We want to add a tall arched cabinet to the dining range: two doors with shelves behind them, two drawers below, round legs, white paint that still shows real wood grain. It's for people in flats who keep plates, glasses and table linen in one place. Plan on 800 a year at a middle price. It ships flat, and two people build it with a screwdriver, a hex key and a household drill. No piece may be longer than 1.7 m, or the carriers refuse it. I'd like the whole thing under 80 kg.

It can take up 1.25 m of wall and 2.1 m of height, and stand out half a metre from the wall, handles included. It should sit tight to the wall over a skirting 15 mm thick and 100 mm high, and a 90 mm robot vacuum has to get underneath. Behind the doors I want four levels, one of them movable, at least 300 mm deep with 270 mm between them, each holding 12 kg. Each drawer must take a tray 400 x 300 mm and 130 mm high, hold 8 kg, and come out far enough to reach the back. The fronts should sit flush with narrow gaps. Doors open about square, stay shut by themselves and need no more than 30 N to pull open.

There will be children around. Once it's installed as we tell people to, a 25 kg child on an open drawer must not bring it down. People will also shove it across the floor, so a foot has to survive 400 N sideways.

# The design

**What the brief comes down to**

Three loads matter: crockery standing on wide shelves for years, a foot that catches during a shove, and a child on an open drawer. I size shelves for 150 N, drawers for 100 N and a foot for 500 N, which leaves a margin over the brief. The 1.7 m piece limit decides where the body is split.

**Design decisions**

1. **Envelope.** The body is 1,100 wide, 400 deep and 1,900 high. With 20 mm knobs and a 1.5 mm strap behind, it stands 421.5 mm off the wall.

2. **An arch in three pieces.** A side laminated in one with its curved corner would be 1,722 mm long, over the limit. So each side is a flat board of 1,320 mm, and a curved corner joins it to a flat top 400 mm long. The corner has a 350 mm outer radius and a short straight tail. A 1.5 mm bevel at its ends turns each joint into a deliberate line. The back would be 1,710 mm in one sheet, so it is two sheets joined by an H-strip. The longest piece is now a door, at 1,485 mm.

3. **Frame boards.** Sides and top are 25 mm poplar plywood and the bottom is 25 mm MDF, all ash-veneered for real grain under thin paint. MDF is flatter and cheaper, but with sides, top, backs and doors of it the cabinet would weigh 93.9 kg, so in the frame only the bottom keeps it. The corners are plywood, glued up in layers over a form, because a flat board won't take the bend.

4. **Shelves that don't sag.** The movable shelf is the worst case, held only at its ends. With 150 N spread over 1,050 mm and a section of 335 x 18 mm, I = 162,800 mm⁴. Plywood at about 7,000 N/mm² sags 5FL³/384EI = 2 mm. The shelf's own 4 kg and creep, at a factor of 0.8 for plywood indoors, bring that to about 4.5 mm. MDF at about 3,000 would start at 4.6 mm and creep past my limit of span/200, 5.25 mm. So deck and shelves are 18 mm plywood. The deck over the drawers is the first level, two fixed shelves tie the sides together, and the top one lies on pins with two heights 32 mm apart.

5. **Doors that clear the frame.** With 2 mm gaps, a plain pin 8 mm in from the door's edge and 8 mm deep fails: the front corner swings on a radius of 11.3 mm, and the side is only 10 mm away. Cup hinges on links carry the edge clear and open 95°. Three per door stand on one upright line, the highest at 1,440 mm, because the straight side ends at 1,498.

6. **Doors from two boards.** The arched outline is confined to a head 323 mm high, so only that short piece needs routing to a curve. It is dowelled to a plain 15 mm core, both of poplar plywood, and 0.5 mm ash veneer is pressed over both faces, which hides the joint and keeps the door balanced. The 12 mm cup bore leaves 4 mm in front of it.

7. **Keeping doors shut.** Each door has a 1 kg magnet at the top and one at the foot, which also hold the free edge flush. At the knob they need 2 x 9.8 N x 475/498 = 19 N. The hinge springs add about 3 N.

8. **Drawers.** Roller slides would leave the rear of the drawer under the deck. Three-rail ball slides open 350 mm and bring out all but the last 6 mm of the 340 mm inside length. They are of the 45 kg class, 45 mm high, and take 13 mm a side, which leaves 464 mm inside. The box stands 10 mm above the floor and so clears the leg bolts' heads.

9. **A base that survives a shove.** Four pine legs, 70 mm across and 150 high, are glued and dowelled to 50 mm aprons. An M6 bolt runs down into a cross dowel in each leg. If the bolt alone resists 500 N at the foot, it pulls 500 x 150/33 = 2.3 kN. The cross dowel bears on 10 x 13 = 130 mm², so the pine sees 17 N/mm² along the grain, about half its crushing strength. The legs stand 20 mm in from the rear edge, which clears the skirting.

10. **Tipping.** The child brings 245 N x 375 mm = 92 Nm about the front pads. With the doors open and both drawers out and loaded, I estimate that the cabinet is about 67 Nm short of holding that. Using all the depth allowed would move the weight back by at most 40 mm and add 76 x 9.81 x 0.04 = 30 Nm. Depth alone isn't enough, so two nylon straps tie the top to the wall. They run over the rear edge, so the wall screws are loaded in shear, and the screw heads sit in the 15 mm recess behind the back.

**How each family is made at 800 a year**

- Flat boards: sawn, then routed and bored where needed. All cam joints in the carcass share one pattern of two cams and two dowels, so the boring setup repeats.
- Corners: laminated on one form, then trimmed, grooved and bored. Both have the same radius.
- Door veneers: laser-cut, in an outer and an inner pattern. Each, turned over, serves the other door.
- Legs: turned, two flats milled, then bored. All four are alike.
- Aprons: sawn from planed pine and bored.
- Knobs: turned brass. The joining strip is extruded PVC cut to length.
- Finish: thin white paint on the wood and board parts.

**Bought parts**

- 28 cams for the body and 8 smaller ones for the drawers, with bolts and beech dowels
- 6 cup hinges, 4 ball slides, 4 magnetic catches
- M6 bolts, inserts and cross dowels
- Shelf pins, felt pads, straps, plugs and screws

**Building it lying down**

1. The factory glues up the base, presses the doors and drives the inserts into the bottom.
2. Fit bolts, dowels, slides, hinge plates and catches to the loose panels. Bolt the base to the bottom and lock the corners to the top.
3. Lay the left side on the floor. Lock on the deck with its divider, then the fixed shelves.
4. Slide in the lower back, strip and upper back. Lock on the right side and screw the backs to deck and shelves.
5. Push on the bottom and the arch, and lock their cams.
6. Screw the straps to the wall, stand the cabinet up and screw the straps to its top.
7. Fit the movable shelf, then the drawer and the door on each side.

**Check against the brief**

- Wall space, height and projection: met, at 1,100, 1,906 (over the strap screws) and 421.5 mm.
- Longest piece 1.7 m: met, 1,485 mm.
- Ships flat: the panels do, but the glued-up base is 153 mm high and the corners are curved, so the packing has yet to be worked out.
- Mass under 80 kg: 76 kg by calculation, too close to call met before weighing. With MDF it would be 93.9 kg. A lighter frame board alone wouldn't surely save 13.9 kg, so sides, top, backs and doors are all poplar plywood: 0.06 m³ x (750 - 450) kg/m³ = 18 kg less. If the plywood comes at 500 kg/m³, it saves 15 kg and the cabinet weighs 79 kg. It costs more, the doors must be tested for warping, and a whole cabinet must be weighed.
- Skirting: met, with 20 mm behind the legs and 153 mm under the body.
- Robot vacuum: met, 103 mm under the aprons.
- Four levels: met only with the deck counted as one. The shallowest is 335 mm deep.
- 270 mm between levels: met, at 302 mm between the fixed levels, and at 302 or 334 mm under the movable shelf. The next two pin heights down would leave 270 mm less the shelf's sag, and 238 mm, so the shelf has only two.
- 12 kg a shelf: sag met by calculation, about 4.5 mm with creep against 5.25 mm, load test to come. 8 kg a drawer: to be tested; the slides are rated at 45 kg.
- Drawer tray: met, 464 x 340 x 150 mm inside. Reach: met, apart from the 6 mm strip.
- Flush fronts: met, with 2 mm gaps round them and 6 mm between doors and drawers.
- Doors: 95° opening, met. About 22 N at the knob, to be tested.
- Foot at 400 N: to be tested. The sum covers the cross dowel in the pine, but not the bolt's head on the MDF. There 2.3 kN on 127 mm² makes 18 N/mm², and the head may sink in, so a wide washer under it must be sized before release.
- Child on a drawer: to be tested. I estimate about 180 N on the two straps together for a 25 kg child with the doors open and both drawers loaded. The drawer itself may suffer: the child and 8 kg of contents come to 33 kg, which would overload slides rated at 25 kg. So that the child doesn't fall with it, it has slides of the 45 kg class, which are dearer and taller, and it must be tested fully open with 25 kg on its front and 8 kg inside.
- Tools: met. The wall plugs need the drill.
- Grain under white paint: ash veneer is chosen for it, but a painted sample must settle how thin the coat has to be.
- Middle price: not costed. Boards, bought parts and labour have to be priced for 800 a year.

The main weakness is that the cabinet depends on its straps. Unstrapped and empty, I estimate that it tips forward at about 7.5° with the doors open, and at 5° with the drawers out too.

design.py (build123d, millimetres) builds the pieces and their assembly, and ends with product, the parts list, where each made piece names the folder of its shop programs. Its other words: bodies: what moves as one, the first standing still; joins: how the copies of a body hold; joints: a tree, each at 0 in the pose drawn; stops: copies that meet at the end of a range; loops: pins that close a linkage; order: each copy with the way it comes from, and how far; show: about six seconds of the product at work; carries: the load of its use; yearly: how many are made in a year; spec: the ratings, loads, sizes and flows of such a product. Part 1 of 2:

FILE: design.py
"""Arched cabinet with two inset doors over two drawers, flat-packed on cams and dowels."""

import math

from build123d import *


# Carcass. Ash veneer and edge bands count as part of each board, and the edges, which are eased by sanding, are drawn sharp
WIDTH, HEIGHT = 1100, 1900
DEPTH = 400
FRAME = 25  # sides, corners, top and bottom
ARCH_R = 350
SIDE_H = 1320
SEAM_V = 1.5  # bevel that marks the joints at both ends of a corner
BOARD = 18  # deck and shelves, of veneered plywood, as MDF would creep over this span
SHELF_D, DECK_D = 335, 360  # the deck clears the heels of the opening doors
SHELF_PITCH, FIXED_SHELVES = 320, 2  # four shelves with the deck and the adjustable one
SHELF_PLAY = 2  # at each end of the adjustable shelf, and behind it
NOTCH_W, NOTCH_L, NOTCH_DEPTH = 5.6, 8, 3  # over each pin, so that the shelf can't slide out
SYSTEM_PITCH, SYSTEM_SETBACK = 32, 37  # 32 mm cabinet system, for shelf pins and hinge plates
PIN_STEPS = (0, 1)  # a step lower would leave 270 under the shelf, less its sag
DIVIDER_T = 22
BACK_T, BACK_Y = 4, 381
GROOVE_W, GROOVE_D, GROOVE_PLAY = 4.8, 8, 2  # for the back
BACK_FOOT_PLAY = 1  # under the lower back, so that the bottom seats on the sides
STRIP_H, STRIP_WALL, STRIP_PLAY, STRIP_END_PLAY = 20, 1, 0.2, 0.5  # H-section between the backs
BACK_SCREW_X = (-300, 0, 300)

# Base
LEG_D, LEG_H, LEG_INSET, LEG_EASE = 70, 150, 55, 2
PAD_D, PAD_T = 60, 3  # felt
APRON_H, APRON_T = 50, 22
SEAT = 33  # from the leg's axis to the flat that an apron butts on
APRON_DOWEL_Z = (-13, -37)
BASE_BOLT_X = (-165, 165)  # up through the long aprons; one more goes down through the bottom into each leg
BASE_BOLT_L, BASE_BOLT_HOLE = 60, 7  # M6
BARREL_D, BARREL_L, BARREL_HOLE, BARREL_Z, LEG_BORE = 10, 20, 10.2, -25, 40  # M6 cross dowel in each leg
SPOTFACE_D, SPOTFACE_DEPTH = 15.5, 3  # for the bolts' heads

# Doors and drawers
GAP, REVEAL = 2, 6  # round the fronts; between doors and drawers
DOOR_T = 16
VENEER = 0.5  # on both faces of a door
DOOR_DOWEL_X = (-210, -70, 70, 210)
FRONT_H = 202
KNOB_D, KNOB_EASE, KNOB_X, KNOB_Z = 20, 1, 27, 1370
KNOB_L, KNOB_HEAD, KNOB_STEM = 20, 4, 12  # a foot wide enough not to sink into the board
KNOB_THREAD, KNOB_TAP, KNOB_DRILL, KNOB_BORE = 4, 11, 3.3, 15  # M4
BOX_T, BOX_H, BOX_L, BOX_LIFT = 12, 168, 358, 10  # drawer box
BOX_INSIDE_L = 340
TRAY_T, TRAY_Z, TRAY_GROOVE_W, TRAY_GROOVE_D, TRAY_PLAY = 6, 12, 6.6, 6, 1.5  # drawer bottom
BOX_JOINT_PITCH = 50  # cams and screws above and below the box's middle

# Fittings
CAM_D, CAM_SETBACK = 15, 34  # 15 mm cam on a 34 mm bolt
CAM_AXIS, CAM_H, CAM_POCKET = 9, 13, 13.5
SMALL_CAM_AXIS, SMALL_CAM_H, SMALL_CAM_POCKET = 6, 9.5, 9.8
CAM_LOCK = 180
BOLT_HOLE, BOLT_PILOT = 8, 5
CAM_Y, DOWEL_Y = (88, 344), (120, 312)
DOWEL_D, SMALL_DOWEL_D, DOWEL_L = 8, 6, 35
FACE_BORE, EDGE_BORE, GLUED_BORE = 12, 24, 18.5  # depths for bolts and dowels
PIN_D, PIN_BORE = 5, 9.5
INSERT_D, INSERT_L, INSERT_PILOT = 12, 20, 9
CLEARANCE = 0.5  # over a screw's size
PILOT = {3: 2.1, 3.5: 2.5, 4: 2.8, 6.3: 5}  # by screw size
PILOT_L = {"plate": 21, "cup": 13, "strike": 11.5, "rail": 12, "catch": 14, "strap": 19, "back": 22, "drawer": 20}
HINGE_Z = (490, 965, 1440)
CUP_D, CUP_BORE, CUP_DEPTH, CUP_EDGE, CUP_FLANGE, CUP_EAR = 35, 12, 11.5, 5, 1.2, 2  # 35 mm hinge cup
CUP_PITCH, CUP_OFFSET = 48, 6  # 48/6 screw pattern
PLATE_T, LINK_W = 5, 5
LINKS = {1: ((13.5, 33), (-4, 26.5), (-1.5, 14)),  # cranked link: pin in the arm, knee, pin in the cup
         -1: ((7, 47), (-2, 21))}  # straight link; both as (behind the door's back, in from the side)
SWING = 153.5  # of the door on its cranked link, which itself swings back 58: the door opens 95
SLIDE_L, SLIDE_T, RAIL_T = 350, 13, 1  # 45 x 350 ball-bearing slide, 12.7 thick, which takes 12.7 to 13.2 of side space; drawn as it sits
RAIL_HOLE_X, RUNNER_HOLE_X = (37, 165, 325), (35, 175, 315)
EURO_D, EURO_L, EURO_HOLE = 6.3, 11, 6.5  # Euro screws for the slides, in 5 mm system holes
BALL_Y, BALL_Z, BALL_R = (20.25, 16.75), 7.6, 1.6
CATCH_X, CATCH_Y, CATCH_PITCH, CATCH_EAR, CATCH_SCREW_L = 50, 14, 30, 3, 16
STRIKE_T, STRIKE_H, STRIKE_PITCH = 1.5, 18, 31
STRAP_X, STRAP_W, STRAP_T, STRAP_EYE = 150, 20, 1.5, 4.5
STRAP_REACH, STRAP_DROP = 80, 50  # from the rear edge to the eye on the top, and to the eye on the wall
WASHER_D, WASHER_T, STRAP_SCREW_L, WALL_SCREW_L, PLUG_D, PLUG_L = 12, 1, 20, 35, 6, 30

HANDS = LEFT, RIGHT = -1, 1
X, Y, Z = Vector(1, 0, 0), Vector(0, 1, 0), Vector(0, 0, 1)
INNER = WIDTH / 2 - FRAME
INNER_R = ARCH_R - FRAME
ARCH_X, ARCH_Z = WIDTH / 2 - ARCH_R, HEIGHT - ARCH_R
BASE_Z = PAD_T + LEG_H
FLOOR_Z = BASE_Z + FRAME
SEAM_Z = FLOOR_Z + SIDE_H
TAIL = ARCH_Z - SEAM_Z
FRONT_W = INNER - 1.5 * GAP
DOOR_Z = FLOOR_Z + GAP + FRONT_H + REVEAL
DOOR_H, DOOR_R = HEIGHT - FRAME - GAP - DOOR_Z, INNER_R - GAP
CORE_T, CORE_H = DOOR_T - 2 * VENEER, DOOR_H - DOOR_R
SLIDE_Y = DOOR_T + GAP
DECK_Z = DOOR_Z - REVEAL / 2  # heights of deck and shelves are to mid-thickness
SHELF_Z = [DECK_Z + n * SHELF_PITCH for n in range(1, FIXED_SHELVES + 1)]
TOP_SHELF_Z = SHELF_Z[-1] + SHELF_PITCH
DIVIDER_H = DECK_Z - BOARD / 2 - FLOOR_Z
STRIP_Z = SHELF_Z[1] - BOARD / 2 - STRIP_H  # just under the second shelf
BACK_W, BACK_R = 2 * (INNER + GROOVE_D - GROOVE_PLAY), INNER_R + GROOVE_D - GROOVE_PLAY
LOWER_BACK_Z = FLOOR_Z - GROOVE_D + BACK_FOOT_PLAY
LOWER_BACK_H = STRIP_Z - STRIP_WALL / 2 - LOWER_BACK_Z
UPPER_BACK_H = ARCH_Z + BACK_R - STRIP_Z - STRIP_WALL / 2
LEG_X, LEG_Y = WIDTH / 2 - LEG_INSET, (LEG_INSET, DEPTH - LEG_INSET)
LONG_APRON_L, SHORT_APRON_L = WIDTH - 2 * (LEG_INSET + SEAT), DEPTH - 2 * (LEG_INSET + SEAT)
BAY_X = (INNER + DIVIDER_T / 2) / 2
BOX_W = INNER - DIVIDER_T / 2 - 2 * SLIDE_T
BOX_Z = FLOOR_Z + BOX_LIFT + BOX_H / 2
BOX_INSIDE_W = BOX_W - 2 * BOX_T
TRAY_W, TRAY_L = BOX_INSIDE_W + 2 * TRAY_GROOVE_D - TRAY_PLAY, BOX_INSIDE_L + 2 * TRAY_GROOVE_D - TRAY_PLAY
TRAY_GROOVE_Z = TRAY_Z + TRAY_GROOVE_W / 2 - BOX_H / 2  # from the box's middle
CUP_Z = GAP + CUP_EDGE + CUP_D / 2
ON_MIN, ON_MAX = (Align.CENTER, Align.CENTER, Align.MIN), (Align.CENTER, Align.CENTER, Align.MAX)
UPRIGHT = (Align.CENTER, Align.MIN)


def spot(point, out, x=None):
    """A place on a face, with z pointing out of it."""
    return Plane(point, x_dir=x, z_dir=out).location


def each(places, within):
    return [place * inner for place in places for inner in within]


def every(places):
    return sum(places.values(), [])


def along(seams, ys):
    return [Pos(0, y, 0) * seam for seam in seams for y in ys]


# Where the pieces stand
BOTTOM_AT, TOP_AT = Pos(0, 0, BASE_Z), Pos(0, 0, HEIGHT - FRAME)
SIDE_AT = {s: Pos(s * INNER, 0, FLOOR_Z) for s in HANDS}
CORNER_AT = {s: Pos(s * ARCH_X, 0, ARCH_Z) for s in HANDS}
DECK_AT, DIVIDER_AT = Pos(0, BACK_Y, DECK_Z), Pos(0, BACK_Y, FLOOR_Z)
SHELF_AT, TOP_SHELF_AT = [Pos(0, BACK_Y, z) for z in SHELF_Z], Pos(0, BACK_Y - SHELF_PLAY, TOP_SHELF_Z)
LOWER_BACK_AT, UPPER_BACK_AT = Pos(0, BACK_Y, LOWER_BACK_Z), Pos(0, BACK_Y, STRIP_Z + STRIP_WALL / 2)
DOOR_AT = {s: Pos(s * (GAP + FRONT_W) / 2, DOOR_T / 2, DOOR_Z) for s in HANDS}
FACE_AT, LINING_AT = ({s: Pos(0, e * (CORE_T + VENEER) / 2, 0) * DOOR_AT[s] * Rot(0, 0, 90 - 90 * s) for s in HANDS} for e in (-1, 1))
FRONT_AT = {s: Pos(s * (GAP + FRONT_W) / 2, 0, FLOOR_Z + GAP) for s in HANDS}
BOX_AT = {s: Pos(s * BAY_X, DOOR_T, BOX_Z) for s in HANDS}
BOX_SIDE_AT = {(s, h): BOX_AT[s] * Pos(h * (BOX_W - BOX_T) / 2, 0, 0) for s in HANDS for h in HANDS}
LEG_AT = [Location((s * LEG_X, y, BASE_Z), (0, 0, turn)) for s, turns in ((LEFT, (0, 270)), (RIGHT, (90, 180))) for y, turn in zip(LEG_Y, turns)]

# Cam seams: z runs along the bolts into the board that has the cams, x toward the cams' open face
FOOT = {s: [spot((s * (INNER + CAM_AXIS), 0, FLOOR_Z), Z, -s * X)] for s in HANDS}
HEAD = {s: [spot((s * (INNER + CAM_AXIS), 0, SEAM_Z), -Z, -s * X)] for s in HANDS}
CROWN = {s: [spot((s * ARCH_X, 0, HEIGHT - FRAME + CAM_AXIS), -s * X, -Z)] for s in HANDS}
LEVELS = {s: [spot((s * INNER, 0, z), -s * X, -Z) for z in (DECK_Z, *SHELF_Z)] for s in HANDS}
DIVIDER_FOOT = [spot((DIVIDER_T / 2 - CAM_AXIS, 0, FLOOR_Z), Z, X)]
DIVIDER_HEAD = [spot((DIVIDER_T / 2 - CAM_AXIS, 0, FLOOR_Z + DIVIDER_H), -Z, X)]
SEAMS = [seam for s in HANDS for seam in FOOT[s] + HEAD[s] + CROWN[s] + LEVELS[s]] + DIVIDER_FOOT + DIVIDER_HEAD
BOX_SEAM = {(s, h): [at * spot((0, 0, 0), Y, -h * X)] for (s, h), at in BOX_SIDE_AT.items()}
BOX_BOLTS = {key: each(seam, [Pos(0, v, 0) for v in (-BOX_JOINT_PITCH, BOX_JOINT_PITCH)]) for key, seam in BOX_SEAM.items()}
CAM_SPOT, SMALL_CAM_SPOT = ([spot((axis, 0, CAM_SETBACK), X, -Z)] for axis in (CAM_AXIS, SMALL_CAM_AXIS))

# Glued dowels and base bolts
DOOR_DOWELS = {s: [DOOR_AT[s] * Pos(x, 0, CORE_H) for x in DOOR_DOWEL_X] for s in HANDS}
LONG_DOWELS = {s: [spot((s * LONG_APRON_L / 2, y, BASE_Z + z), s * X) for y in LEG_Y for z in APRON_DOWEL_Z] for s in HANDS}
SHORT_DOWELS = {(s, e): [spot((s * LEG_X, (DEPTH + e * SHORT_APRON_L) / 2, BASE_Z + z), e * Y) for z in APRON_DOWEL_Z] for s in HANDS for e in (-1, 1)}
INSERTS = [spot((x, y, BASE_Z), -Z) for y in LEG_Y for x in BASE_BOLT_X]
LEG_BOLTS = each(LEG_AT, [Pos(0, 0, FRAME)])
BARREL = spot(Z * BARREL_Z, X + Y, Z)  # on a leg's axis, facing the corner between its aprons

# Fittings, and the screw holes of each in its own coordinates
HINGES = {s: [spot((s * INNER, DOOR_T, z), -s * X, Y) for z in HINGE_Z] for s in HANDS}
PLATE_HOLES = [spot((SYSTEM_SETBACK, s * SYSTEM_PITCH / 2, 0), Z) for s in HANDS]
CUP_SPOT = [spot((0, 0, CUP_Z), X)]
CUP_HOLES = [spot((0, s * CUP_PITCH / 2, CUP_Z + CUP_OFFSET), X) for s in HANDS]
SLIDES = {(s, h): [spot((s * BAY_X + h * (BOX_W / 2 + SLIDE_T), SLIDE_Y, BOX_Z), -h * X, -Y)] for s, h in BOX_SIDE_AT}
RAIL_HOLES = [spot((-x, 0, 0), Z) for x in RAIL_HOLE_X]
RUNNER_HOLES = [spot((-x, 0, SLIDE_T), -Z) for x in RUNNER_HOLE_X]
TOP_CATCH, FOOT_CATCH = ({s: [spot((s * CATCH_X, DOOR_T + STRIKE_T, z), e * Z, e * X)] for s in HANDS} for z, e in ((HEIGHT - FRAME, -1), (DECK_Z + BOARD / 2, 1)))
CATCHES = {s: TOP_CATCH[s] + FOOT_CATCH[s] for s in HANDS}
CATCH_HOLES = [spot((s * CATCH_PITCH / 2, CATCH_Y, 0), Z) for s in HANDS]
STRIKE_HOLES = [spot((s * STRIKE_PITCH / 2, -STRIKE_T, GAP + STRIKE_H / 2), Y) for s in HANDS]
PIN_Y = (BACK_Y - SHELF_D + SYSTEM_SETBACK, BACK_Y - SYSTEM_SETBACK)
PINS = {s: [spot((s * INNER, y, TOP_SHELF_Z + NOTCH_DEPTH - (BOARD + PIN_D) / 2), -s * X) for y in PIN_Y] for s in HANDS}
STRAPS = [spot((s * STRAP_X, DEPTH - STRAP_REACH, HEIGHT), Z, X) for s in HANDS]
TOP_EYE, WALL_EYE = [Pos(0, 0, STRAP_T)], [spot((0, STRAP_REACH, -STRAP_DROP), -Y)]
BACK_SCREWS = [[spot((x, BACK_Y + BACK_T, z), Y) for x in BACK_SCREW_X] for z in (DECK_Z, *SHELF_Z)]
BOX_SCREWS = {(s, h): [at * spot((h * BOX_T / 2, BOX_INSIDE_L + BOX_T / 2, z), h * X) for z in (-BOX_JOINT_PITCH, BOX_JOINT_PITCH)]
              for (s, h), at in BOX_SIDE_AT.items()}
DOOR_KNOB = {s: [spot((s * KNOB_X, 0, KNOB_Z), -Y)] for s in HANDS}
DRAWER_KNOB = {s: [FRONT_AT[s] * spot((0, 0, FRONT_H / 2), -Y)] for s in HANDS}


def bore(d, depth, spots):
    with Locations(*spots):
        Hole(d / 2, depth)


def screw_holes(d, spots):
    """Countersunk clearance holes."""
    with Locations(*spots):
        CounterSinkHole((d + CLEARANCE) / 2, d, counter_sink_angle=90)


def cam_holes(seams):
    bore(CAM_D, CAM_POCKET, each(along(seams, CAM_Y), CAM_SPOT))
    bore(BOLT_HOLE, CAM_SETBACK, along(seams, CAM_Y))
    bore(DOWEL_D, EDGE_BORE, along(seams, DOWEL_Y))


def bolt_holes(seams):
    bore(BOLT_PILOT, FACE_BORE, along(seams, CAM_Y))
    bore(DOWEL_D, FACE_BORE, along(seams, DOWEL_Y))


def make_side(s):
    with BuildPart() as side:
        with BuildSketch():
            with Locations((s * FRAME / 2, 0)):
                Rectangle(FRAME, DEPTH, align=UPRIGHT)
            with Locations((0, BACK_Y)):
                Rectangle(2 * GROOVE_D, GROOVE_W, align=UPRIGHT, mode=Mode.SUBTRACT)
        extrude(amount=SIDE_H)
        with Locations(SIDE_AT[s].inverse()):  # holes for the fittings
            cam_holes(FOOT[s] + HEAD[s])
            bolt_holes(LEVELS[s])
            bore(PIN_D, PIN_BORE, [Pos(0, 0, n * SYSTEM_PITCH) * pin for pin in PINS[s] for n in PIN_STEPS])
            bore(PILOT[3.5], PILOT_L["plate"], each(HINGES[s], PLATE_HOLES))
            bore(PILOT[EURO_D], PILOT_L["rail"], each(SLIDES[s, s], RAIL_HOLES))
    return side.part


def make_corner(s):
    """Laminated over a form and trimmed; of plywood, as MDF can't be laminated here"""
    with BuildPart() as corner:
        for inner, outer, y, width, mode in ((INNER_R, ARCH_R, 0, DEPTH, Mode.ADD), (INNER_R - 1, INNER_R + GROOVE_D, BACK_Y, GROOVE_W, Mode.SUBTRACT)):
            with BuildSketch(Plane.XZ.offset(-y)):
                Circle(outer)
                Circle(inner, mode=Mode.SUBTRACT)
                with Locations((s * outer / 2, 0)):
                    Rectangle(outer, outer, align=UPRIGHT, mode=Mode.INTERSECT)
                with Locations((s * (inner + outer) / 2, -TAIL)):
                    Rectangle(outer - inner, TAIL, align=UPRIGHT)
            extrude(amount=-width, mode=mode)
        up, out = Axis.Z, Axis((0, 0, 0), s * X)
        for inward, outward in ((up, out), (out, up)):
            rim = corner.faces().sort_by(inward)[0].edges()
            chamfer([rim.sort_by(Axis.Y)[0], rim.sort_by(outward)[-1]], SEAM_V)
        with Locations(CORNER_AT[s].inverse()):
            bolt_holes(HEAD[s] + CROWN[s])
    return corner.part


def make_top():
    with BuildPart() as top:
        with BuildSketch(Plane.YZ):
            Rectangle(DEPTH, FRAME, align=Align.MIN)
            with Locations((BACK_Y, 0)):
                Rectangle(GROOVE_W, GROOVE_D, align=Align.MIN, mode=Mode.SUBTRACT)
        extrude(amount=ARCH_X, both=True)
        with Locations(TOP_AT.inverse()):
            cam_holes(every(CROWN))
            bore(PILOT[3], PILOT_L["catch"], each(every(TOP_CATCH), CATCH_HOLES))
            bore(PILOT[4], PILOT_L["strap"], STRAPS)
    return top.part


def make_bottom():
    with BuildPart() as bottom:
        Box(WIDTH, DEPTH, FRAME, align=(Align.CENTER, Align.MIN, Align.MIN))
        with BuildSketch(Plane.XY.offset(FRAME)):  # stopped groove
            with Locations((0, BACK_Y + GROOVE_W / 2)):
                SlotCenterToCenter(BACK_W, GROOVE_W)
        extrude(amount=-GROOVE_D, mode=Mode.SUBTRACT)
        with Locations(BOTTOM_AT.inverse()):
            bolt_holes(FOOT[LEFT] + FOOT[RIGHT] + DIVIDER_FOOT)
            bore(INSERT_PILOT, FRAME, INSERTS)
            bore(BASE_BOLT_HOLE, FRAME, LEG_BOLTS)
    return bottom.part


def make_fixed_shelf():
    with BuildPart() as shelf:
        Box(2 * INNER, SHELF_D, BOARD, align=(Align.CENTER, Align.MAX, Align.CENTER))
        with Locations(SHELF_AT[0].inverse()):
            cam_holes([LEVELS[s][1] for s in HANDS])
            bore(PILOT[3.5], BACK_T + PILOT_L["back"], BACK_SCREWS[1])
    return shelf.part


def make_adjustable_shelf():
    with BuildPart() as shelf:
        Box(2 * (INNER - SHELF_PLAY), SHELF_D, BOARD, align=(Align.CENTER, Align.MAX, Align.CENTER))
        with BuildSketch(Plane.XY.offset(-BOARD / 2)):
            with Locations(*[(s * (INNER - SHELF_PLAY), y - TOP_SHELF_AT.position.Y) for s in HANDS for y in PIN_Y]):
                SlotCenterToCenter(2 * NOTCH_L, NOTCH_W)
        extrude(amount=NOTCH_DEPTH, mode=Mode.SUBTRACT)
    return shelf.part


def make_deck():
    with BuildPart() as deck:
        Box(2 * INNER, DECK_D, BOARD, align=(Align.CENTER, Align.MAX, Align.CENTER))
        with Locations(DECK_AT.inverse()):
            cam_holes([LEVELS[s][0] for s in HANDS])
            bolt_holes(DIVIDER_HEAD)
            bore(PILOT[3], PILOT_L["catch"], each(every(FOOT_CATCH), CATCH_HOLES))
            bore(PILOT[3.5], BACK_T + PILOT_L["back"], BACK_SCREWS[0])
    return deck.part


def make_divider():
    with BuildPart() as divider:
        Box(DIVIDER_T, DECK_D, DIVIDER_H, align=(Align.CENTER, Align.MAX, Align.MIN))
        with Locations(DIVIDER_AT.inverse()):
            cam_holes(DIVIDER_FOOT + DIVIDER_HEAD)
            bore(PILOT[EURO_D], DIVIDER_T, each(SLIDES[LEFT, RIGHT], RAIL_HOLES))  # through, for both slides
    return divider.part


def make_lower_back():
    with BuildPart() as back:
        Box(BACK_W, BACK_T, LOWER_BACK_H, align=(Align.CENTER, Align.MIN, Align.MIN))
        with Locations(LOWER_BACK_AT.inverse()):
            screw_holes(3.5, BACK_SCREWS[0] + BACK_SCREWS[1])
    return back.part


def make_upper_back():
    with BuildPart() as back:
        with BuildSketch(Plane.XZ) as outline:
            Rectangle(BACK_W, UPPER_BACK_H, align=UPRIGHT)
            fillet(outline.vertices().group_by(Axis.Y)[-1], BACK_R)
        extrude(amount=-BACK_T)
        with Locations(UPPER_BACK_AT.inverse()):
            screw_holes(3.5, sum(BACK_SCREWS[2:], []))
    return back.part


def make_back_strip():
    with BuildPart() as strip:
        with BuildSketch(Plane.YZ):
            Rectangle(BACK_T + 2 * (STRIP_PLAY + STRIP_WALL), STRIP_H)
            with GridLocations(0, STRIP_H + STRIP_WALL, 1, 2):
                Rectangle(BACK_T + 2 * STRIP_PLAY, STRIP_H, mode=Mode.SUBTRACT)
        extrude(amount=INNER - STRIP_END_PLAY, both=True)
    return strip.part


def door_outline(s):
    with BuildSketch() as outline:
        Rectangle(FRONT_W, DOOR_H, align=UPRIGHT)
        fillet(outline.vertices().sort_by_distance((s * FRONT_W, DOOR_H))[0], DOOR_R)
    return outline.sketch

def make_door_core(s):
    """A door is one veneered slab, but too long for the router's table, and the boring jig's pointed drills would break through at the cups.
    So its plywood is routed as core and head, which are dowelled together before the veneer is pressed over both"""
    with BuildPart() as core:
        Box(FRONT_W, CORE_T, CORE_H, align=ON_MIN)
        with Locations(DOOR_AT[s].inverse()):
            bore(CUP_D, CUP_BORE, each(HINGES[s], CUP_SPOT))
            bore(PILOT[3.5], PILOT_L["cup"], each(HINGES[s], CUP_HOLES))
            bore(PILOT[3], PILOT_L["strike"], each(FOOT_CATCH[s], STRIKE_HOLES))
            bore(KNOB_THREAD + CLEARANCE, DOOR_T, DOOR_KNOB[s])
            bore(SMALL_DOWEL_D, GLUED_BORE, DOOR_DOWELS[s])
    return core.part


def make_door_head(s):
    with BuildPart() as head:
        with BuildSketch(Plane.XZ):
            add(door_outline(s))
        extrude(amount=CORE_T / 2, both=True)
        split(bisect_by=Plane.XY.offset(CORE_H))
        with Locations(DOOR_AT[s].inverse()):
            bore(PILOT[3], PILOT_L["strike"], each(TOP_CATCH[s], STRIKE_HOLES))
            bore(SMALL_DOWEL_D, GLUED_BORE, DOOR_DOWELS[s])
    return head.part


def make_door_veneer(inside=False):
    """Drawn for the right door; turned over, it serves the left one. Both faces are pressed at once and sanded flush; drawn at that size"""
    with BuildPart() as veneer:
        with BuildSketch(Plane.XZ):
            add(door_outline(RIGHT))
        extrude(amount=VENEER / 2, both=True)
        with Locations(LINING_AT[RIGHT].inverse()):
            bore(KNOB_THREAD + CLEARANCE, DOOR_T, DOOR_KNOB[RIGHT])
            if inside:
                bore(CUP_D + CLEARANCE, VENEER, each(HINGES[RIGHT], CUP_SPOT))
                bore(3.5 + CLEARANCE, VENEER, each(HINGES[RIGHT], CUP_HOLES) + each(CATCHES[RIGHT], STRIKE_HOLES))
    return veneer.part


def make_drawer_front(s):
    with BuildPart() as front:
        Box(FRONT_W, DOOR_T, FRONT_H, align=(Align.CENTER, Align.MIN, Align.MIN))
        with BuildSketch(Plane.XZ.offset(-DOOR_T)):  # stopped groove
            with Locations((s * BAY_X - FRONT_AT[s].position.X, BOX_Z + TRAY_GROOVE_Z - FRONT_AT[s].position.Z)):
                SlotCenterToCenter(TRAY_W, TRAY_GROOVE_W)
        extrude(amount=TRAY_GROOVE_D, mode=Mode.SUBTRACT)
        with Locations(FRONT_AT[s].inverse()):
            for h in HANDS:
                bore(BOLT_PILOT, FACE_BORE, BOX_BOLTS[s, h])
                bore(SMALL_DOWEL_D, FACE_BORE, BOX_SEAM[s, h])
            bore(KNOB_THREAD + CLEARANCE, DOOR_T, DRAWER_KNOB[s])
    return front.part


def make_drawer_side(h):
    with BuildPart() as side:
        with BuildSketch(Plane.XZ):
            Rectangle(BOX_T, BOX_H)
            with Locations((-h * BOX_T / 2, TRAY_GROOVE_Z)):
                Rectangle(2 * TRAY_GROOVE_D, TRAY_GROOVE_W, mode=Mode.SUBTRACT)
        extrude(amount=-BOX_L)
        with Locations(BOX_SIDE_AT[LEFT, h].inverse()):
            bore(CAM_D, SMALL_CAM_POCKET, each(BOX_BOLTS[LEFT, h], SMALL_CAM_SPOT))
            bore(BOLT_HOLE, CAM_SETBACK, BOX_BOLTS[LEFT, h])
            bore(SMALL_DOWEL_D, EDGE_BORE, BOX_SEAM[LEFT, h])
            bore(PILOT[EURO_D], BOX_T, each(SLIDES[LEFT, h], RUNNER_HOLES))
            screw_holes(3, BOX_SCREWS[LEFT, h])
    return side.part


def make_drawer_back():
    with BuildPart() as back:
        with BuildSketch(Plane.YZ):
            Rectangle(BOX_T, BOX_H, align=(Align.MIN, Align.CENTER))
            with Locations((0, TRAY_GROOVE_Z)):
                Rectangle(2 * TRAY_GROOVE_D, TRAY_GROOVE_W, mode=Mode.SUBTRACT)
        extrude(amount=BOX_INSIDE_W / 2, both=True)
        with Locations((BOX_AT[LEFT] * Pos(0, BOX_INSIDE_L, 0)).inverse()):
            bore(PILOT[3], BOX_T + PILOT_L["drawer"], BOX_SCREWS[LEFT, LEFT] + BOX_SCREWS[LEFT, RIGHT])
    return back.part


def make_drawer_bottom():
    with BuildPart() as tray:
        Box(TRAY_W, TRAY_L, TRAY_T, align=ON_MIN)
    return tray.part


def make_leg():
    with BuildPart() as leg:
        Cylinder(LEG_D / 2, LEG_H, align=ON_MAX)
        fillet(leg.edges().sort_by(Axis.Z)[0], LEG_EASE)
        with PolarLocations(SEAT, 2, angular_range=180):  # two seats, a quarter turn apart
            Box(LEG_D, LEG_D, APRON_H, align=(Align.MIN, Align.CENTER, Align.MAX), mode=Mode.SUBTRACT)
        bore(DOWEL_D, GLUED_BORE, [spot(out * SEAT + Z * z, out) for out in (X, Y) for z in APRON_DOWEL_Z])
        bore(BASE_BOLT_HOLE, LEG_BORE, [Pos()])
        bore(BARREL_HOLE, (LEG_D + BARREL_L) / 2, [BARREL * Pos(0, 0, LEG_D / 2)])
    return leg.part


def make_apron(length, bolts=()):
    with BuildPart() as apron:
        Box(length, APRON_T, APRON_H, align=ON_MAX)
        bore(DOWEL_D, GLUED_BORE, [spot((s * length / 2, 0, z), s * X) for s in HANDS for z in APRON_DOWEL_Z])
        for x in bolts:
            with Locations(spot((x, 0, -APRON_H), -Z)):
                CounterBoreHole(BASE_BOLT_HOLE / 2, SPOTFACE_D / 2, SPOTFACE_DEPTH)
    return apron.part


def make_knob():
    stem = KNOB_L - KNOB_HEAD
    with BuildPart() as knob:
        with BuildSketch(Plane.XZ) as half:
            Polygon((0, 0), (KNOB_STEM / 2, 0), (KNOB_STEM / 2, stem), (KNOB_D / 2, stem), (KNOB_D / 2, KNOB_L), (0, KNOB_L), align=None)
            fillet([v for v in half.vertices() if v.X > 0 and v.Y > 0], KNOB_EASE)
        revolve(axis=Axis.Z)
        bore(KNOB_THREAD, KNOB_TAP, [Pos()])
        bore(KNOB_DRILL, KNOB_BORE, [Pos()])
    return knob.part


# Bought parts, to their mounting sizes. Threads, flutes and rows of balls are plain, and springs and detents are left out


def turned(*outline):
    with BuildPart() as body:
        with BuildSketch(Plane.XZ):
            Polygon(*outline, align=None)
        revolve(axis=Axis.Z)
    return body.part


def cross_recess(z, length, depth):
    with Locations((0, 0, z)):
        Box(length, 1, 2 * depth, mode=Mode.SUBTRACT)
        Box(1, length, 2 * depth, mode=Mode.SUBTRACT)


def make_wood_screw(d, length):
    with BuildPart() as screw:
        add(turned((0, 0), (d, 0), (d / 2, -d / 2), (d / 2, 1.2 * d - length), (0.1, -length), (0, -length)))
        cross_recess(0, d, d / 3)
    return screw.part


def make_pan_screw(d, length):
    with BuildPart() as screw:
        head = 0.775 * d
        add(turned((0, -length), (d / 2, -length), (d / 2, 0), (d, 0), (d, 0.35 * d), (0.625 * d, head), (0, head)))
        cross_recess(head, d, d / 2)
    return screw.part


def make_euro_screw():
    with BuildPart() as screw:
        r = EURO_D / 2
        add(turned((0, -EURO_L), (r, -EURO_L), (r, 0), (4.5, 0), (4.5, 1.2), (3.5, 1.8), (0, 1.8)))
        cross_recess(1.8, 4, 2.5)
    return screw.part


def make_base_bolt():
    with BuildPart() as bolt:
        add(turned((0, -BASE_BOLT_L), (3, -BASE_BOLT_L), (3, 0), (7.25, 0), (7.25, 1), (5.6, 2), (0, 2)))
        with BuildSketch(Plane.XY.offset(2)):
            RegularPolygon(2, 6, major_radius=False)
        extrude(amount=-2.6, mode=Mode.SUBTRACT)
    return bolt.part


def make_insert():
    with BuildPart() as insert:
        add(turned((3, 0), (3, -INSERT_L), (INSERT_D / 2, -INSERT_L), (INSERT_D / 2, 0)))
        with BuildSketch():
            RegularPolygon(3.1, 6, major_radius=False)
        extrude(amount=-4, mode=Mode.SUBTRACT)
    return insert.part


def make_barrel():
    with BuildPart() as barrel:
        Cylinder(BARREL_D / 2, BARREL_L, align=ON_MAX)
        bore(6, BARREL_D, [spot((0, 0, -BARREL_L / 2), X)])
        Box(BARREL_D, 1.5, 3, mode=Mode.SUBTRACT)  # the slot shows which way the thread runs
    return barrel.part


def make_cam(axis, height):
    with BuildPart() as cam:
        Cylinder(CAM_D / 2 - 0.1, height, align=ON_MAX)
        with Locations((-0.1, 1.1, 3.7 - axis)):  # the off-centre track that draws the head in
            Cylinder(5, height, align=ON_MAX, mode=Mode.SUBTRACT)
        with BuildSketch(Plane.XZ):  # slot for the neck
            with Locations((3, -axis)):
                Rectangle(CAM_D / 2, 4.6, align=(Align.MIN, Align.CENTER))
        revolve(axis=Axis.Z, revolution_arc=235, mode=Mode.SUBTRACT)
        with Locations((0, 0, 3.7 - axis)):  # mouth
            Box(CAM_D, 7.4, height, align=(Align.MIN, Align.CENTER, Align.MAX), mode=Mode.SUBTRACT)
        cross_recess(0, 7.5, 1.5)
    return cam.part


def make_cam_bolt():
    with BuildPart() as bolt:
        add(turned((0, -11), (3.1, -11), (3.1, 0), (3.75, 0), (3.75, 1.5), (3, 1.5), (3, 24.9), (2, 25.9), (2, 29.9),
                   (3.4, 30.4), (3.4, 31.6), (2.6, 32.4), (0, 32.4)))
        cross_recess(32.4, 4, 1.8)
    return bolt.part


def make_dowel(d):
    with BuildPart() as dowel:
        Cylinder(d / 2, DOWEL_L)
        chamfer(dowel.edges().filter_by(GeomType.CIRCLE), 1)
    return dowel.part


def make_shelf_pin():
    with BuildPart() as pin:
        r = PIN_D / 2
        add(turned((0, -7.5), (r, -7.5), (r, 0), (3.5, 0), (3.5, 1.5), (r, 1.5), (r, 8.5), (0, 8.5)))
    return pin.part


def make_hinge_plate():
    with BuildPart() as plate:
        with BuildSketch():
            with Locations((SYSTEM_SETBACK, 0)):
                SlotOverall(46, 14, rotation=90)
                Rectangle(38, 16)
        extrude(amount=PLATE_T)
        with Locations(*each(PLATE_HOLES, [Pos(0, 0, PLATE_T)])):
            CounterSinkHole(2.1, 3.5, counter_sink_angle=90)
    return plate.part


def link_slot(x, length, end):
    """Room for the two links, and the pin of each."""
    with Locations((x, 0, CUP_Z)):
        Box(length, 2 * LINK_W + 0.2, 32 if end else 60, align=(Align.MIN, Align.CENTER, Align.CENTER), mode=Mode.SUBTRACT)
    with Locations(*[spot((path[end][0], 0, path[end][1]), e * Y) for e, path in LINKS.items()]):
        Cylinder(1, LINK_W + 0.2, align=ON_MIN)


def make_hinge_arm():
    with BuildPart() as arm:
        with BuildSketch(Plane.XZ):
            Polygon((18, PLATE_T), (60, PLATE_T), (60, 15), (35, 15), (12, 50), (4, 50), (4, 45), (10, 32), align=None)
        extrude(amount=LINK_W + 1.5, both=True)
        link_slot(0, 17, 0)
        with Locations((40, 0, 15), (53, 0, 15)):  # adjusting screws
            Cylinder(3.2, 1.6)
    return arm.part


def make_hinge_link(e):
    with BuildPart() as link:
        with BuildSketch(Plane.XZ.offset(-e * 0.05)):
            with BuildLine():
                Polyline(*LINKS[e])
            trace(line_width=2.5)
            with Locations(*LINKS[e]):
                Circle(2)
            with Locations(LINKS[e][0], LINKS[e][-1]):
                Circle(1.03, mode=Mode.SUBTRACT)
        extrude(amount=-e * LINK_W)
    return link.part


def make_hinge_cup():
    with BuildPart() as cup:
        with BuildSketch(Plane.YZ):
            with Locations((0, CUP_Z)):
                Circle(CUP_D / 2 + CUP_FLANGE)
            with Locations((0, CUP_Z + CUP_OFFSET)):
                SlotOverall(62, 13)
        extrude(amount=CUP_FLANGE)
        with Locations(*CUP_SPOT):
            Cylinder(CUP_D / 2 - 0.15, CUP_DEPTH, align=ON_MAX)
        link_slot(0.5 - CUP_DEPTH, CUP_D, -1)
        with Locations(*CUP_HOLES):  # pressed seats for the screws
            Cylinder(5, CUP_EAR, align=ON_MIN)
        screw_holes(3.5, each(CUP_HOLES, [Pos(0, 0, CUP_EAR)]))
    return cup.part


def rail(height, web, lip, length):
    """One channel of the slide, with its front end on x = 0."""
    inward = math.copysign(RAIL_T, lip - web)
    with Locations((-length / 2, 0, (web + lip) / 2)):
        Box(length, height, abs(lip - web))
        with Locations((0, 0, inward)):
            Box(length, height - 2 * RAIL_T, abs(lip - web), mode=Mode.SUBTRACT)


def ball_rows(y, middle, length, r=BALL_R, mode=Mode.ADD):
    with Locations(*[spot((-middle * SLIDE_L, e * y, BALL_Z), X) for e in (-1, 1)]):
        Cylinder(r, length * SLIDE_L, mode=mode)


def raceways(y):
    ball_rows(y, 0.5, 1, BALL_R + 0.05, Mode.SUBTRACT)


def lug(behind, low, high):
    """A tab that ends a rail's travel."""
    with Locations((-behind, 7, low)):
        Box(3, 3, high - low, align=(Align.MAX, Align.CENTER, Align.MIN))


def make_cabinet_rail():
    with BuildPart() as member:
        rail(45, 0, 10.9, SLIDE_L)
        raceways(BALL_Y[0])
        with Locations((RAIL_T / 2 - SLIDE_L, 0, 0)):  # stop at the back
            Box(RAIL_T, 12, 9.7, align=ON_MIN)
        lug(0, RAIL_T, 3)
        bore(EURO_HOLE, RAIL_T, RAIL_HOLES)
    return member.part


def make_middle_rail():
    with BuildPart() as member:
        rail(38, 3.4, 11.3, SLIDE_L - RAIL_T)
        ball_rows(BALL_Y[0], 0.74, 0.44)
        ball_rows(BALL_Y[1], 0.26, 0.44)
        lug(SLIDE_L / 2 + 3, 2, 3.4)
        lug(0, 4.4, 8)
        bore(10, 5, RAIL_HOLES)  # lets the cabinet's screws through
    return member.part


def make_drawer_rail():
    with BuildPart() as member:
        rail(31, SLIDE_T, 5.2, SLIDE_L - RAIL_T)
        raceways(BALL_Y[1])
        lug(SLIDE_L / 2 + 3, 7.4, SLIDE_T)  # the release latch
        bore(EURO_HOLE, RAIL_T, RUNNER_HOLES)
    return member.part


def make_catch():
    with BuildPart() as catch:
        with Locations((0, 0.8, 0)):
            Box(40, 19.2, CATCH_EAR, align=(Align.CENTER, Align.MIN, Align.MIN))
            Box(20, 12.2, 13, align=(Align.CENTER, Align.MIN, Align.MIN))
        with Locations((0, 0.5, 2.75), (0, 0.5, 10.25)):  # the magnet's poles
            Box(16, 1, 1.5)
        with BuildSketch(), Locations(*CATCH_HOLES):  # slots, to set the door flush
            SlotOverall(6, 3.5, rotation=90)
        extrude(amount=CATCH_EAR, mode=Mode.SUBTRACT)
    return catch.part


def make_strike():
    with BuildPart() as strike:
        with Locations((0, 0, GAP)):
            Box(40, STRIKE_T, STRIKE_H, align=(Align.CENTER, Align.MAX, Align.MIN))
        screw_holes(3, each(STRIKE_HOLES, [Pos(0, 0, STRIKE_T)]))
    return strike.part


def make_pad():
    with BuildPart() as pad:
        Cylinder(PAD_D / 2, PAD_T, align=ON_MAX)
    return pad.part


def make_strap():
    """Screwed to the wall first; with the cabinet in place, it is drawn over the rear edge and screwed down from above."""
    tip, wall, low = -STRAP_W / 2, STRAP_REACH + STRAP_T, -STRAP_DROP - STRAP_W / 2
    with BuildPart() as strap:
        with BuildSketch(Plane.YZ) as fold:
            Polygon((tip, STRAP_T), (tip, 0), (STRAP_REACH, 0), (STRAP_REACH, low), (wall, low), (wall, STRAP_T), align=None)
            fillet(fold.vertices().sort_by_distance((wall, STRAP_T))[0], STRAP_T)
        extrude(amount=STRAP_W / 2, both=True)
        bore(STRAP_EYE, STRAP_T, TOP_EYE + WALL_EYE)
    return strap.part


def make_washer():
    return turned((2.15, 0), (WASHER_D / 2, 0), (WASHER_D / 2, WASHER_T), (2.15, WASHER_T))


def make_wall_plug():
    return turned((PILOT[4] / 2, 0), (PLUG_D / 2, 0), (PLUG_D / 2, -PLUG_L), (PILOT[4] / 2, -PLUG_L))


LOCKED = [Rot(0, 0, -CAM_LOCK)]
SUNK = [Pos(0, 0, (EDGE_BORE - FACE_BORE) / 2)]
BEHIND = [spot((0, 0, -DOOR_T), -Z)]
ON_WASHER = [Pos(0, 0, WASHER_T)]
PLACES = {
    "Cam": each(each(along(SEAMS, CAM_Y), CAM_SPOT), LOCKED),
    "Small cam": each(each(every(BOX_BOLTS), SMALL_CAM_SPOT), LOCKED),
    "Cam bolt": along(SEAMS, CAM_Y) + every(BOX_BOLTS),
    "Dowel": each(along(SEAMS, DOWEL_Y), SUNK) + every(LONG_DOWELS) + every(SHORT_DOWELS),
    "Small dowel": each(every(BOX_SEAM), SUNK) + every(DOOR_DOWELS),
    "Insert": INSERTS,
    "Base bolt": each(INSERTS, [Pos(0, 0, APRON_H - SPOTFACE_DEPTH)]) + LEG_BOLTS,
    "Cross dowel": each(LEG_AT, [BARREL * Pos(0, 0, BARREL_L / 2)]),
    "Shelf pin": every(PINS),
    "Knob": every(DOOR_KNOB) + every(DRAWER_KNOB),
    "Knob screw": each(every(DOOR_KNOB) + every(DRAWER_KNOB), BEHIND),
    "Cup screw": each(each(every(HINGES), CUP_HOLES), [Pos(0, 0, CUP_EAR)]),
    "Carcass screw": each(each(every(HINGES), PLATE_HOLES), [Pos(0, 0, PLATE_T)]) + sum(BACK_SCREWS, []),
    "Slide screw": each(each(every(SLIDES), RAIL_HOLES) + each(every(SLIDES), RUNNER_HOLES), [Pos(0, 0, RAIL_T)]),
    "Catch screw": each(each(every(CATCHES), CATCH_HOLES), [Pos(0, 0, CATCH_EAR)]),
    "Strike screw": each(each(every(CATCHES), STRIKE_HOLES), [Pos(0, 0, STRIKE_T)]),
    "Drawer screw": every(BOX_SCREWS),
    "Strap washer": each(STRAPS, TOP_EYE + WALL_EYE),
    "Strap screw": each(each(STRAPS, TOP_EYE), ON_WASHER),
    "Wall screw": each(each(STRAPS, WALL_EYE), ON_WASHER),
    "Wall plug": each(each(STRAPS, WALL_EYE), [Pos(0, 0, -STRAP_T)]),
    "Wall strap": STRAPS,
    **dict.fromkeys(("Hinge plate", "Hinge arm", "Cranked link", "Straight link", "Hinge cup"), every(HINGES)),
    **dict.fromkeys(("Cabinet rail", "Middle rail", "Drawer rail"), every(SLIDES)),
    **dict.fromkeys(("Catch", "Strike"), every(CATCHES)),
}

if __name__ == "__main__":
    def copies(piece, places):
        return [place * piece for place in places]

    assembly = Compound(children=[
        BOTTOM_AT * make_bottom(),  # Bottom-1
        SIDE_AT[LEFT] * make_side(LEFT),  # Left side-1
        SIDE_AT[RIGHT] * make_side(RIGHT),  # Right side-1
        CORNER_AT[LEFT] * make_corner(LEFT),  # Left corner-1
        CORNER_AT[RIGHT] * make_corner(RIGHT),  # Right corner-1
        TOP_AT * make_top(),  # Top-1
        DECK_AT * make_deck(),  # Deck-1
        DIVIDER_AT * make_divider(),  # Divider-1
        *copies(make_fixed_shelf(), SHELF_AT),  # Fixed shelf
        TOP_SHELF_AT * make_adjustable_shelf(),  # Adjustable shelf-1
        LOWER_BACK_AT * make_lower_back(),  # Lower back-1
        UPPER_BACK_AT * make_upper_back(),  # Upper back-1
        Pos(0, BACK_Y + BACK_T / 2, STRIP_Z) * make_back_strip(),  # Back strip-1
        *copies(make_leg(), LEG_AT),  # Leg
        *copies(make_apron(LONG_APRON_L, BASE_BOLT_X), [Pos(0, y, BASE_Z) for y in LEG_Y]),  # Long apron
        *copies(make_apron(SHORT_APRON_L), [Location((s * LEG_X, DEPTH / 2, BASE_Z), (0, 0, 90)) for s in HANDS]),  # Short apron
        *copies(make_door_veneer(), FACE_AT.values()),  # Door face
        *copies(make_door_veneer(inside=True), LINING_AT.values()),  # Door lining
        DOOR_AT[LEFT] * make_door_core(LEFT),  # Left door core-1
        DOOR_AT[RIGHT] * make_door_core(RIGHT),  # Right door core-1
        DOOR_AT[LEFT] * make_door_head(LEFT),  # Left door head-1
        DOOR_AT[RIGHT] * make_door_head(RIGHT),  # Right door head-1
        FRONT_AT[LEFT] * make_drawer_front(LEFT),  # Left drawer front-1
        FRONT_AT[RIGHT] * make_drawer_front(RIGHT),  # Right drawer front-1
        *copies(make_drawer_side(LEFT), [BOX_SIDE_AT[s, LEFT] for s in HANDS]),  # Left drawer side
        *copies(make_drawer_side(RIGHT), [BOX_SIDE_AT[s, RIGHT] for s in HANDS]),  # Right drawer side
        *copies(make_drawer_back(), each(BOX_AT.values(), [Pos(0, BOX_INSIDE_L, 0)])),  # Drawer back
        *copies(make_drawer_bottom(), each(BOX_AT.values(), [Pos(0, BOX_INSIDE_L / 2, TRAY_Z - BOX_H / 2)])),  # Drawer bottom
        *copies(make_knob(), PLACES["Knob"]),  # Knob
        *copies(make_pan_screw(KNOB_THREAD, 25), PLACES["Knob screw"]),  # Knob screw
        *copies(make_hinge_plate(), every(HINGES)),  # Hinge plate
        *copies(make_hinge_arm(), every(HINGES)),  # Hinge arm
        *copies(make_hinge_link(1), every(HINGES)),  # Cranked link
        *copies(make_hinge_link(-1), every(HINGES)),  # Straight link
        *copies(make_hinge_cup(), every(HINGES)),  # Hinge cup
        *copies(make_cabinet_rail(), every(SLIDES)),  # Cabinet rail
        *copies(make_middle_rail(), every(SLIDES)),  # Middle rail
        *copies(make_drawer_rail(), every(SLIDES)),  # Drawer rail
        *copies(make_catch(), every(CATCHES)),  # Catch
        *copies(make_strike(), every(CATCHES)),  # Strike
        *copies(make_cam(CAM_AXIS, CAM_H), PLACES["Cam"]),  # Cam
        *copies(make_cam(SMALL_CAM_AXIS, SMALL_CAM_H), PLACES["Small cam"]),  # Small cam
        *copies(make_cam_bolt(), PLACES["Cam bolt"]),  # Cam bolt
        *copies(make_dowel(DOWEL_D), PLACES["Dowel"]),  # Dowel
        *copies(make_dowel(SMALL_DOWEL_D), PLACES["Small dowel"]),  # Small dowel
        *copies(make_insert(), PLACES["Insert"]),  # Insert
        *copies(make_base_bolt(), PLACES["Base bolt"]),  # Base bolt
        *copies(make_barrel(), PLACES["Cross dowel"]),  # Cross dowel
        *copies(make_shelf_pin(), PLACES["Shelf pin"]),  # Shelf pin
        *copies(make_wood_screw(3.5, 14), PLACES["Cup screw"]),  # Cup screw
        *copies(make_wood_screw(3.5, 25), PLACES["Carcass screw"]),  # Carcass screw
        *copies(make_euro_screw(), PLACES["Slide screw"]),  # Slide screw
        *copies(make_pan_screw(3, CATCH_SCREW_L), PLACES["Catch screw"]),  # Catch screw
        *copies(make_wood_screw(3, 12), PLACES["Strike screw"]),  # Strike screw
        *copies(make_wood_screw(3, 30), PLACES["Drawer screw"]),  # Drawer screw
        *copies(make_pan_screw(4, STRAP_SCREW_L), PLACES["Strap screw"]),  # Strap screw
        *copies(make_pan_screw(4, WALL_SCREW_L), PLACES["Wall screw"]),  # Wall screw
        *copies(make_washer(), PLACES["Strap washer"]),  # Strap washer
        *copies(make_wall_plug(), PLACES["Wall plug"]),  # Wall plug
        *copies(make_strap(), STRAPS),  # Wall strap
        *copies(make_pad(), each(LEG_AT, [Pos(0, 0, -LEG_H)])),  # Floor pad
    ])

WHITE = "#e6e3dd paint"


def made(material, *names, finish=WHITE):
    return {name: {"folder": name.lower().replace(" ", "_"), "material": material, "finish": finish} for name in names}


def bought(what, material, finish, grams, **more):
    return {"bought": what, "material": material, "finish": finish, "grams": grams, **more}


def thread(male, d, pitch, start, end):
    return [{"male": male, "d": d, "pitch": pitch, "from": [0, 0, start], "to": [0, 0, end]}]


def pan_screw(d, length, grams):
    return bought(f"pan-head wood screw {d} x {length}, cross recess", "zinc steel", "zinc steel", grams, threads=thread(True, d, -0.45 * d, -length, 0))


def at(piece, spots):
    """The names of the copies of a fitting that lie at these spots."""
    places = [place.position for place in PLACES[piece]]
    return [f"{piece}-{1 + min(range(len(places)), key=lambda n: (places[n] - p.position).length)}" for p in spots]


def put(what, way=Z, travel=60):
    return {"put": [what] if isinstance(what, str) else what, "from": list(way), "travel": travel}


def fit(piece, spots):
    """Fittings go in along the axis of their holes."""
    return put(at(piece, spots), spots[0].z_axis.direction)


def pegs(seams):
    return [fit("Cam bolt", along(seams, CAM_Y)), fit("Dowel", along(seams, DOWEL_Y))]


def lock(cam, spots):
    return [{**fit(cam, [p]), "turn": {"at": list(p.position), "axis": list(p.z_axis.direction), "angle": CAM_LOCK}} for p in spots]


def lock_seams(seams):
    return lock("Cam", each(along(seams, CAM_Y), CAM_SPOT))


def rails(key):
    return [put(at("Cabinet rail", SLIDES[key]) + at("Middle rail", SLIDES[key]), SLIDES[key][0].z_axis.direction), fit("Slide screw", each(SLIDES[key], RAIL_HOLES))]


def catches(spots):
    return [fit("Catch", spots), fit("Catch screw", each(spots, CATCH_HOLES))]


def group(name, *steps):
    return {"group": name, "steps": list(steps)}


def drawn(hand, stroke):
    """The middle rails run half of a drawer's stroke, and the drawer the other half on them."""
    return {f"{hand} {body}": stroke / 2 for body in ("outer rail", "inner rail", "drawer")}


NAME, NUMBER = {LEFT: "Left", RIGHT: "Right"}, {LEFT: 1, RIGHT: 2}
bodies, joints, loops, stops, joins, prepared, hung = {"carcass": ["Bottom-1"]}, [], [], [], [], [], []
for s in HANDS:
    hand, n = NAME[s], NUMBER[s]
    door, cranked, straight, drawer, outer, inner = (f"{hand.lower()} {body}" for body in ("door", "cranked links", "straight links", "drawer", "outer rail", "inner rail"))
    pin = {(e, end): [s * (INNER - path[end][1]), DOOR_T + path[end][0], HINGE_Z[1]] for e, path in LINKS.items() for end in (0, -1)}
    legs = {-1: f"Leg-{2 * n - 1}", 1: f"Leg-{2 * n}"}
    core, head, wall_eye = f"{hand} door core-1", f"{hand} door head-1", each([STRAPS[n - 1]], WALL_EYE)

    door_steps = [
        put(core), fit("Small dowel", DOOR_DOWELS[s]), put(head), put(f"Door face-{n}", -Y), put(f"Door lining-{n}", Y),
        put([copy for part in ("Hinge cup", "Cranked link", "Straight link", "Hinge arm") for copy in at(part, HINGES[s])], Y), fit("Cup screw", each(HINGES[s], CUP_HOLES)),
        put(at("Strike", CATCHES[s]), Y), fit("Strike screw", each(CATCHES[s], STRIKE_HOLES)),
        fit("Knob", DOOR_KNOB[s]), fit("Knob screw", each(DOOR_KNOB[s], BEHIND))]
    drawer_steps = [
        put(f"{hand} drawer front-1"),
        fit("Cam bolt", BOX_BOLTS[s, LEFT] + BOX_BOLTS[s, RIGHT]), fit("Small dowel", BOX_SEAM[s, LEFT] + BOX_SEAM[s, RIGHT]),
        put([f"Left drawer side-{n}", f"Right drawer side-{n}"], Y),
        *lock("Small cam", each(BOX_BOLTS[s, LEFT] + BOX_BOLTS[s, RIGHT], SMALL_CAM_SPOT)),
        put(f"Drawer bottom-{n}", Y, DEPTH), put(f"Drawer back-{n}", Y),
        *[step for h in HANDS for step in (fit("Drawer screw", BOX_SCREWS[s, h]), put(at("Drawer rail", SLIDES[s, h]), h * X),
                                           fit("Slide screw", each(SLIDES[s, h], RUNNER_HOLES)))],
        fit("Knob", DRAWER_KNOB[s]), fit("Knob screw", each(DRAWER_KNOB[s], BEHIND))]
    prepared += [
        group(f"{hand} end frame", put(f"Short apron-{n}"), *[step for e in legs for step in (fit("Dowel", SHORT_DOWELS[s, e]), put(legs[e], e * Y))]),
        group(f"{hand} side", put(f"{hand} side-1"), *pegs(LEVELS[s]), *rails((s, s)),
              fit("Hinge plate", HINGES[s]), fit("Carcass screw", each(HINGES[s], PLATE_HOLES))),
        group(f"{hand} corner", put(f"{hand} corner-1"), *pegs(CROWN[s]), *pegs(HEAD[s])),
        group(f"{hand} wall anchor", put(f"Wall plug-{n}"), put(f"Wall strap-{n}", -Y), fit("Strap washer", wall_eye), fit("Wall screw", wall_eye))]
    hung += [group(drawer, *drawer_steps), put(f"@{drawer}", -Y, DEPTH), group(door, *door_steps), put(f"@{door}", -Y, 100)]

    bodies[door] = [copy for step in door_steps for copy in step["put"] if "arm" not in copy and "link" not in copy]
    bodies[drawer] = [copy for step in drawer_steps for copy in step["put"]]
    bodies[outer], bodies[inner] = at("Middle rail", SLIDES[s, s]), at("Middle rail", SLIDES[s, -s])
    # The door opens 95; its range is counted on the links. Hinge springs and a magnet at its top and foot keep it shut, with about 22 N at the knob.
    # The balls drag both middle rails along with the drawer, a detent keeps it shut, and pressing the latches lets it come right out.
    joints += [
        {"name": door, "type": "hinge", "on": cranked, "moves": door, "at": pin[1, -1], "axis": [0, 0, s], "range": [0, SWING]},
        {"name": cranked, "type": "hinge", "on": "carcass", "moves": cranked, "at": pin[1, 0], "axis": [0, 0, -s]},
        {"name": straight, "type": "hinge", "on": "carcass", "moves": straight, "at": pin[-1, 0], "axis": [0, 0, -s]},
        *[{"name": body, "type": "slide", "on": on, "moves": body, "at": list(SLIDES[s, h][0].position), "axis": [0, -1, 0], "range": [0, SLIDE_L / 2]}
          for body, on, h in ((outer, "carcass", s), (inner, "carcass", -s), (drawer, outer, s))]]
    joints[-2]["after"] = {outer: SLIDE_L / 2}
    loops += [{"between": [straight, door], "at": pin[-1, -1], "axis": [0, 0, 1]}]
    bodies[cranked], bodies[straight] = at("Cranked link", HINGES[s]), at("Straight link", HINGES[s])
    stops += [{"joint": outer, "at": SLIDE_L / 2, "between": at("Middle rail", SLIDES[s, s]) + at("Cabinet rail", SLIDES[s, s])},
              {"joint": drawer, "at": SLIDE_L / 2, "between": at("Drawer rail", SLIDES[s, s]) + at("Middle rail", SLIDES[s, s])}]
    stops += [{"joint": door, "at": 0, "between": at("Strike", TOP_CATCH[s]) + at("Catch", TOP_CATCH[s])},
              {"joint": door, "at": SWING, "between": [f"Hinge cup-{3 * n}", f"Cranked link-{3 * n}"]}]

    joins += [[part, board, "glue"] for part in (f"Door face-{n}", f"Door lining-{n}", *at("Small dowel", DOOR_DOWELS[s])) for board in (core, head)]
    for k, e in enumerate(legs):
        joins += [[dowel, piece, "glue"] for dowel in at("Dowel", SHORT_DOWELS[s, e]) for piece in (legs[e], f"Short apron-{n}")]
        joins += [[dowel, piece, "glue"] for dowel in at("Dowel", LONG_DOWELS[s][2 * k:2 * k + 2]) for piece in (legs[e], f"Long apron-{k + 1}")]
    joins += [["Adjustable shelf-1", pin, "rests"] for pin in at("Shelf pin", PINS[s])]  # in one of its two heights
joins += [[f"Floor pad-{n}", f"Leg-{n}", "glue"] for n in (1, 2, 3, 4)]

FIXED = [f"Fixed shelf-{n + 1}" for n in range(FIXED_SHELVES)]
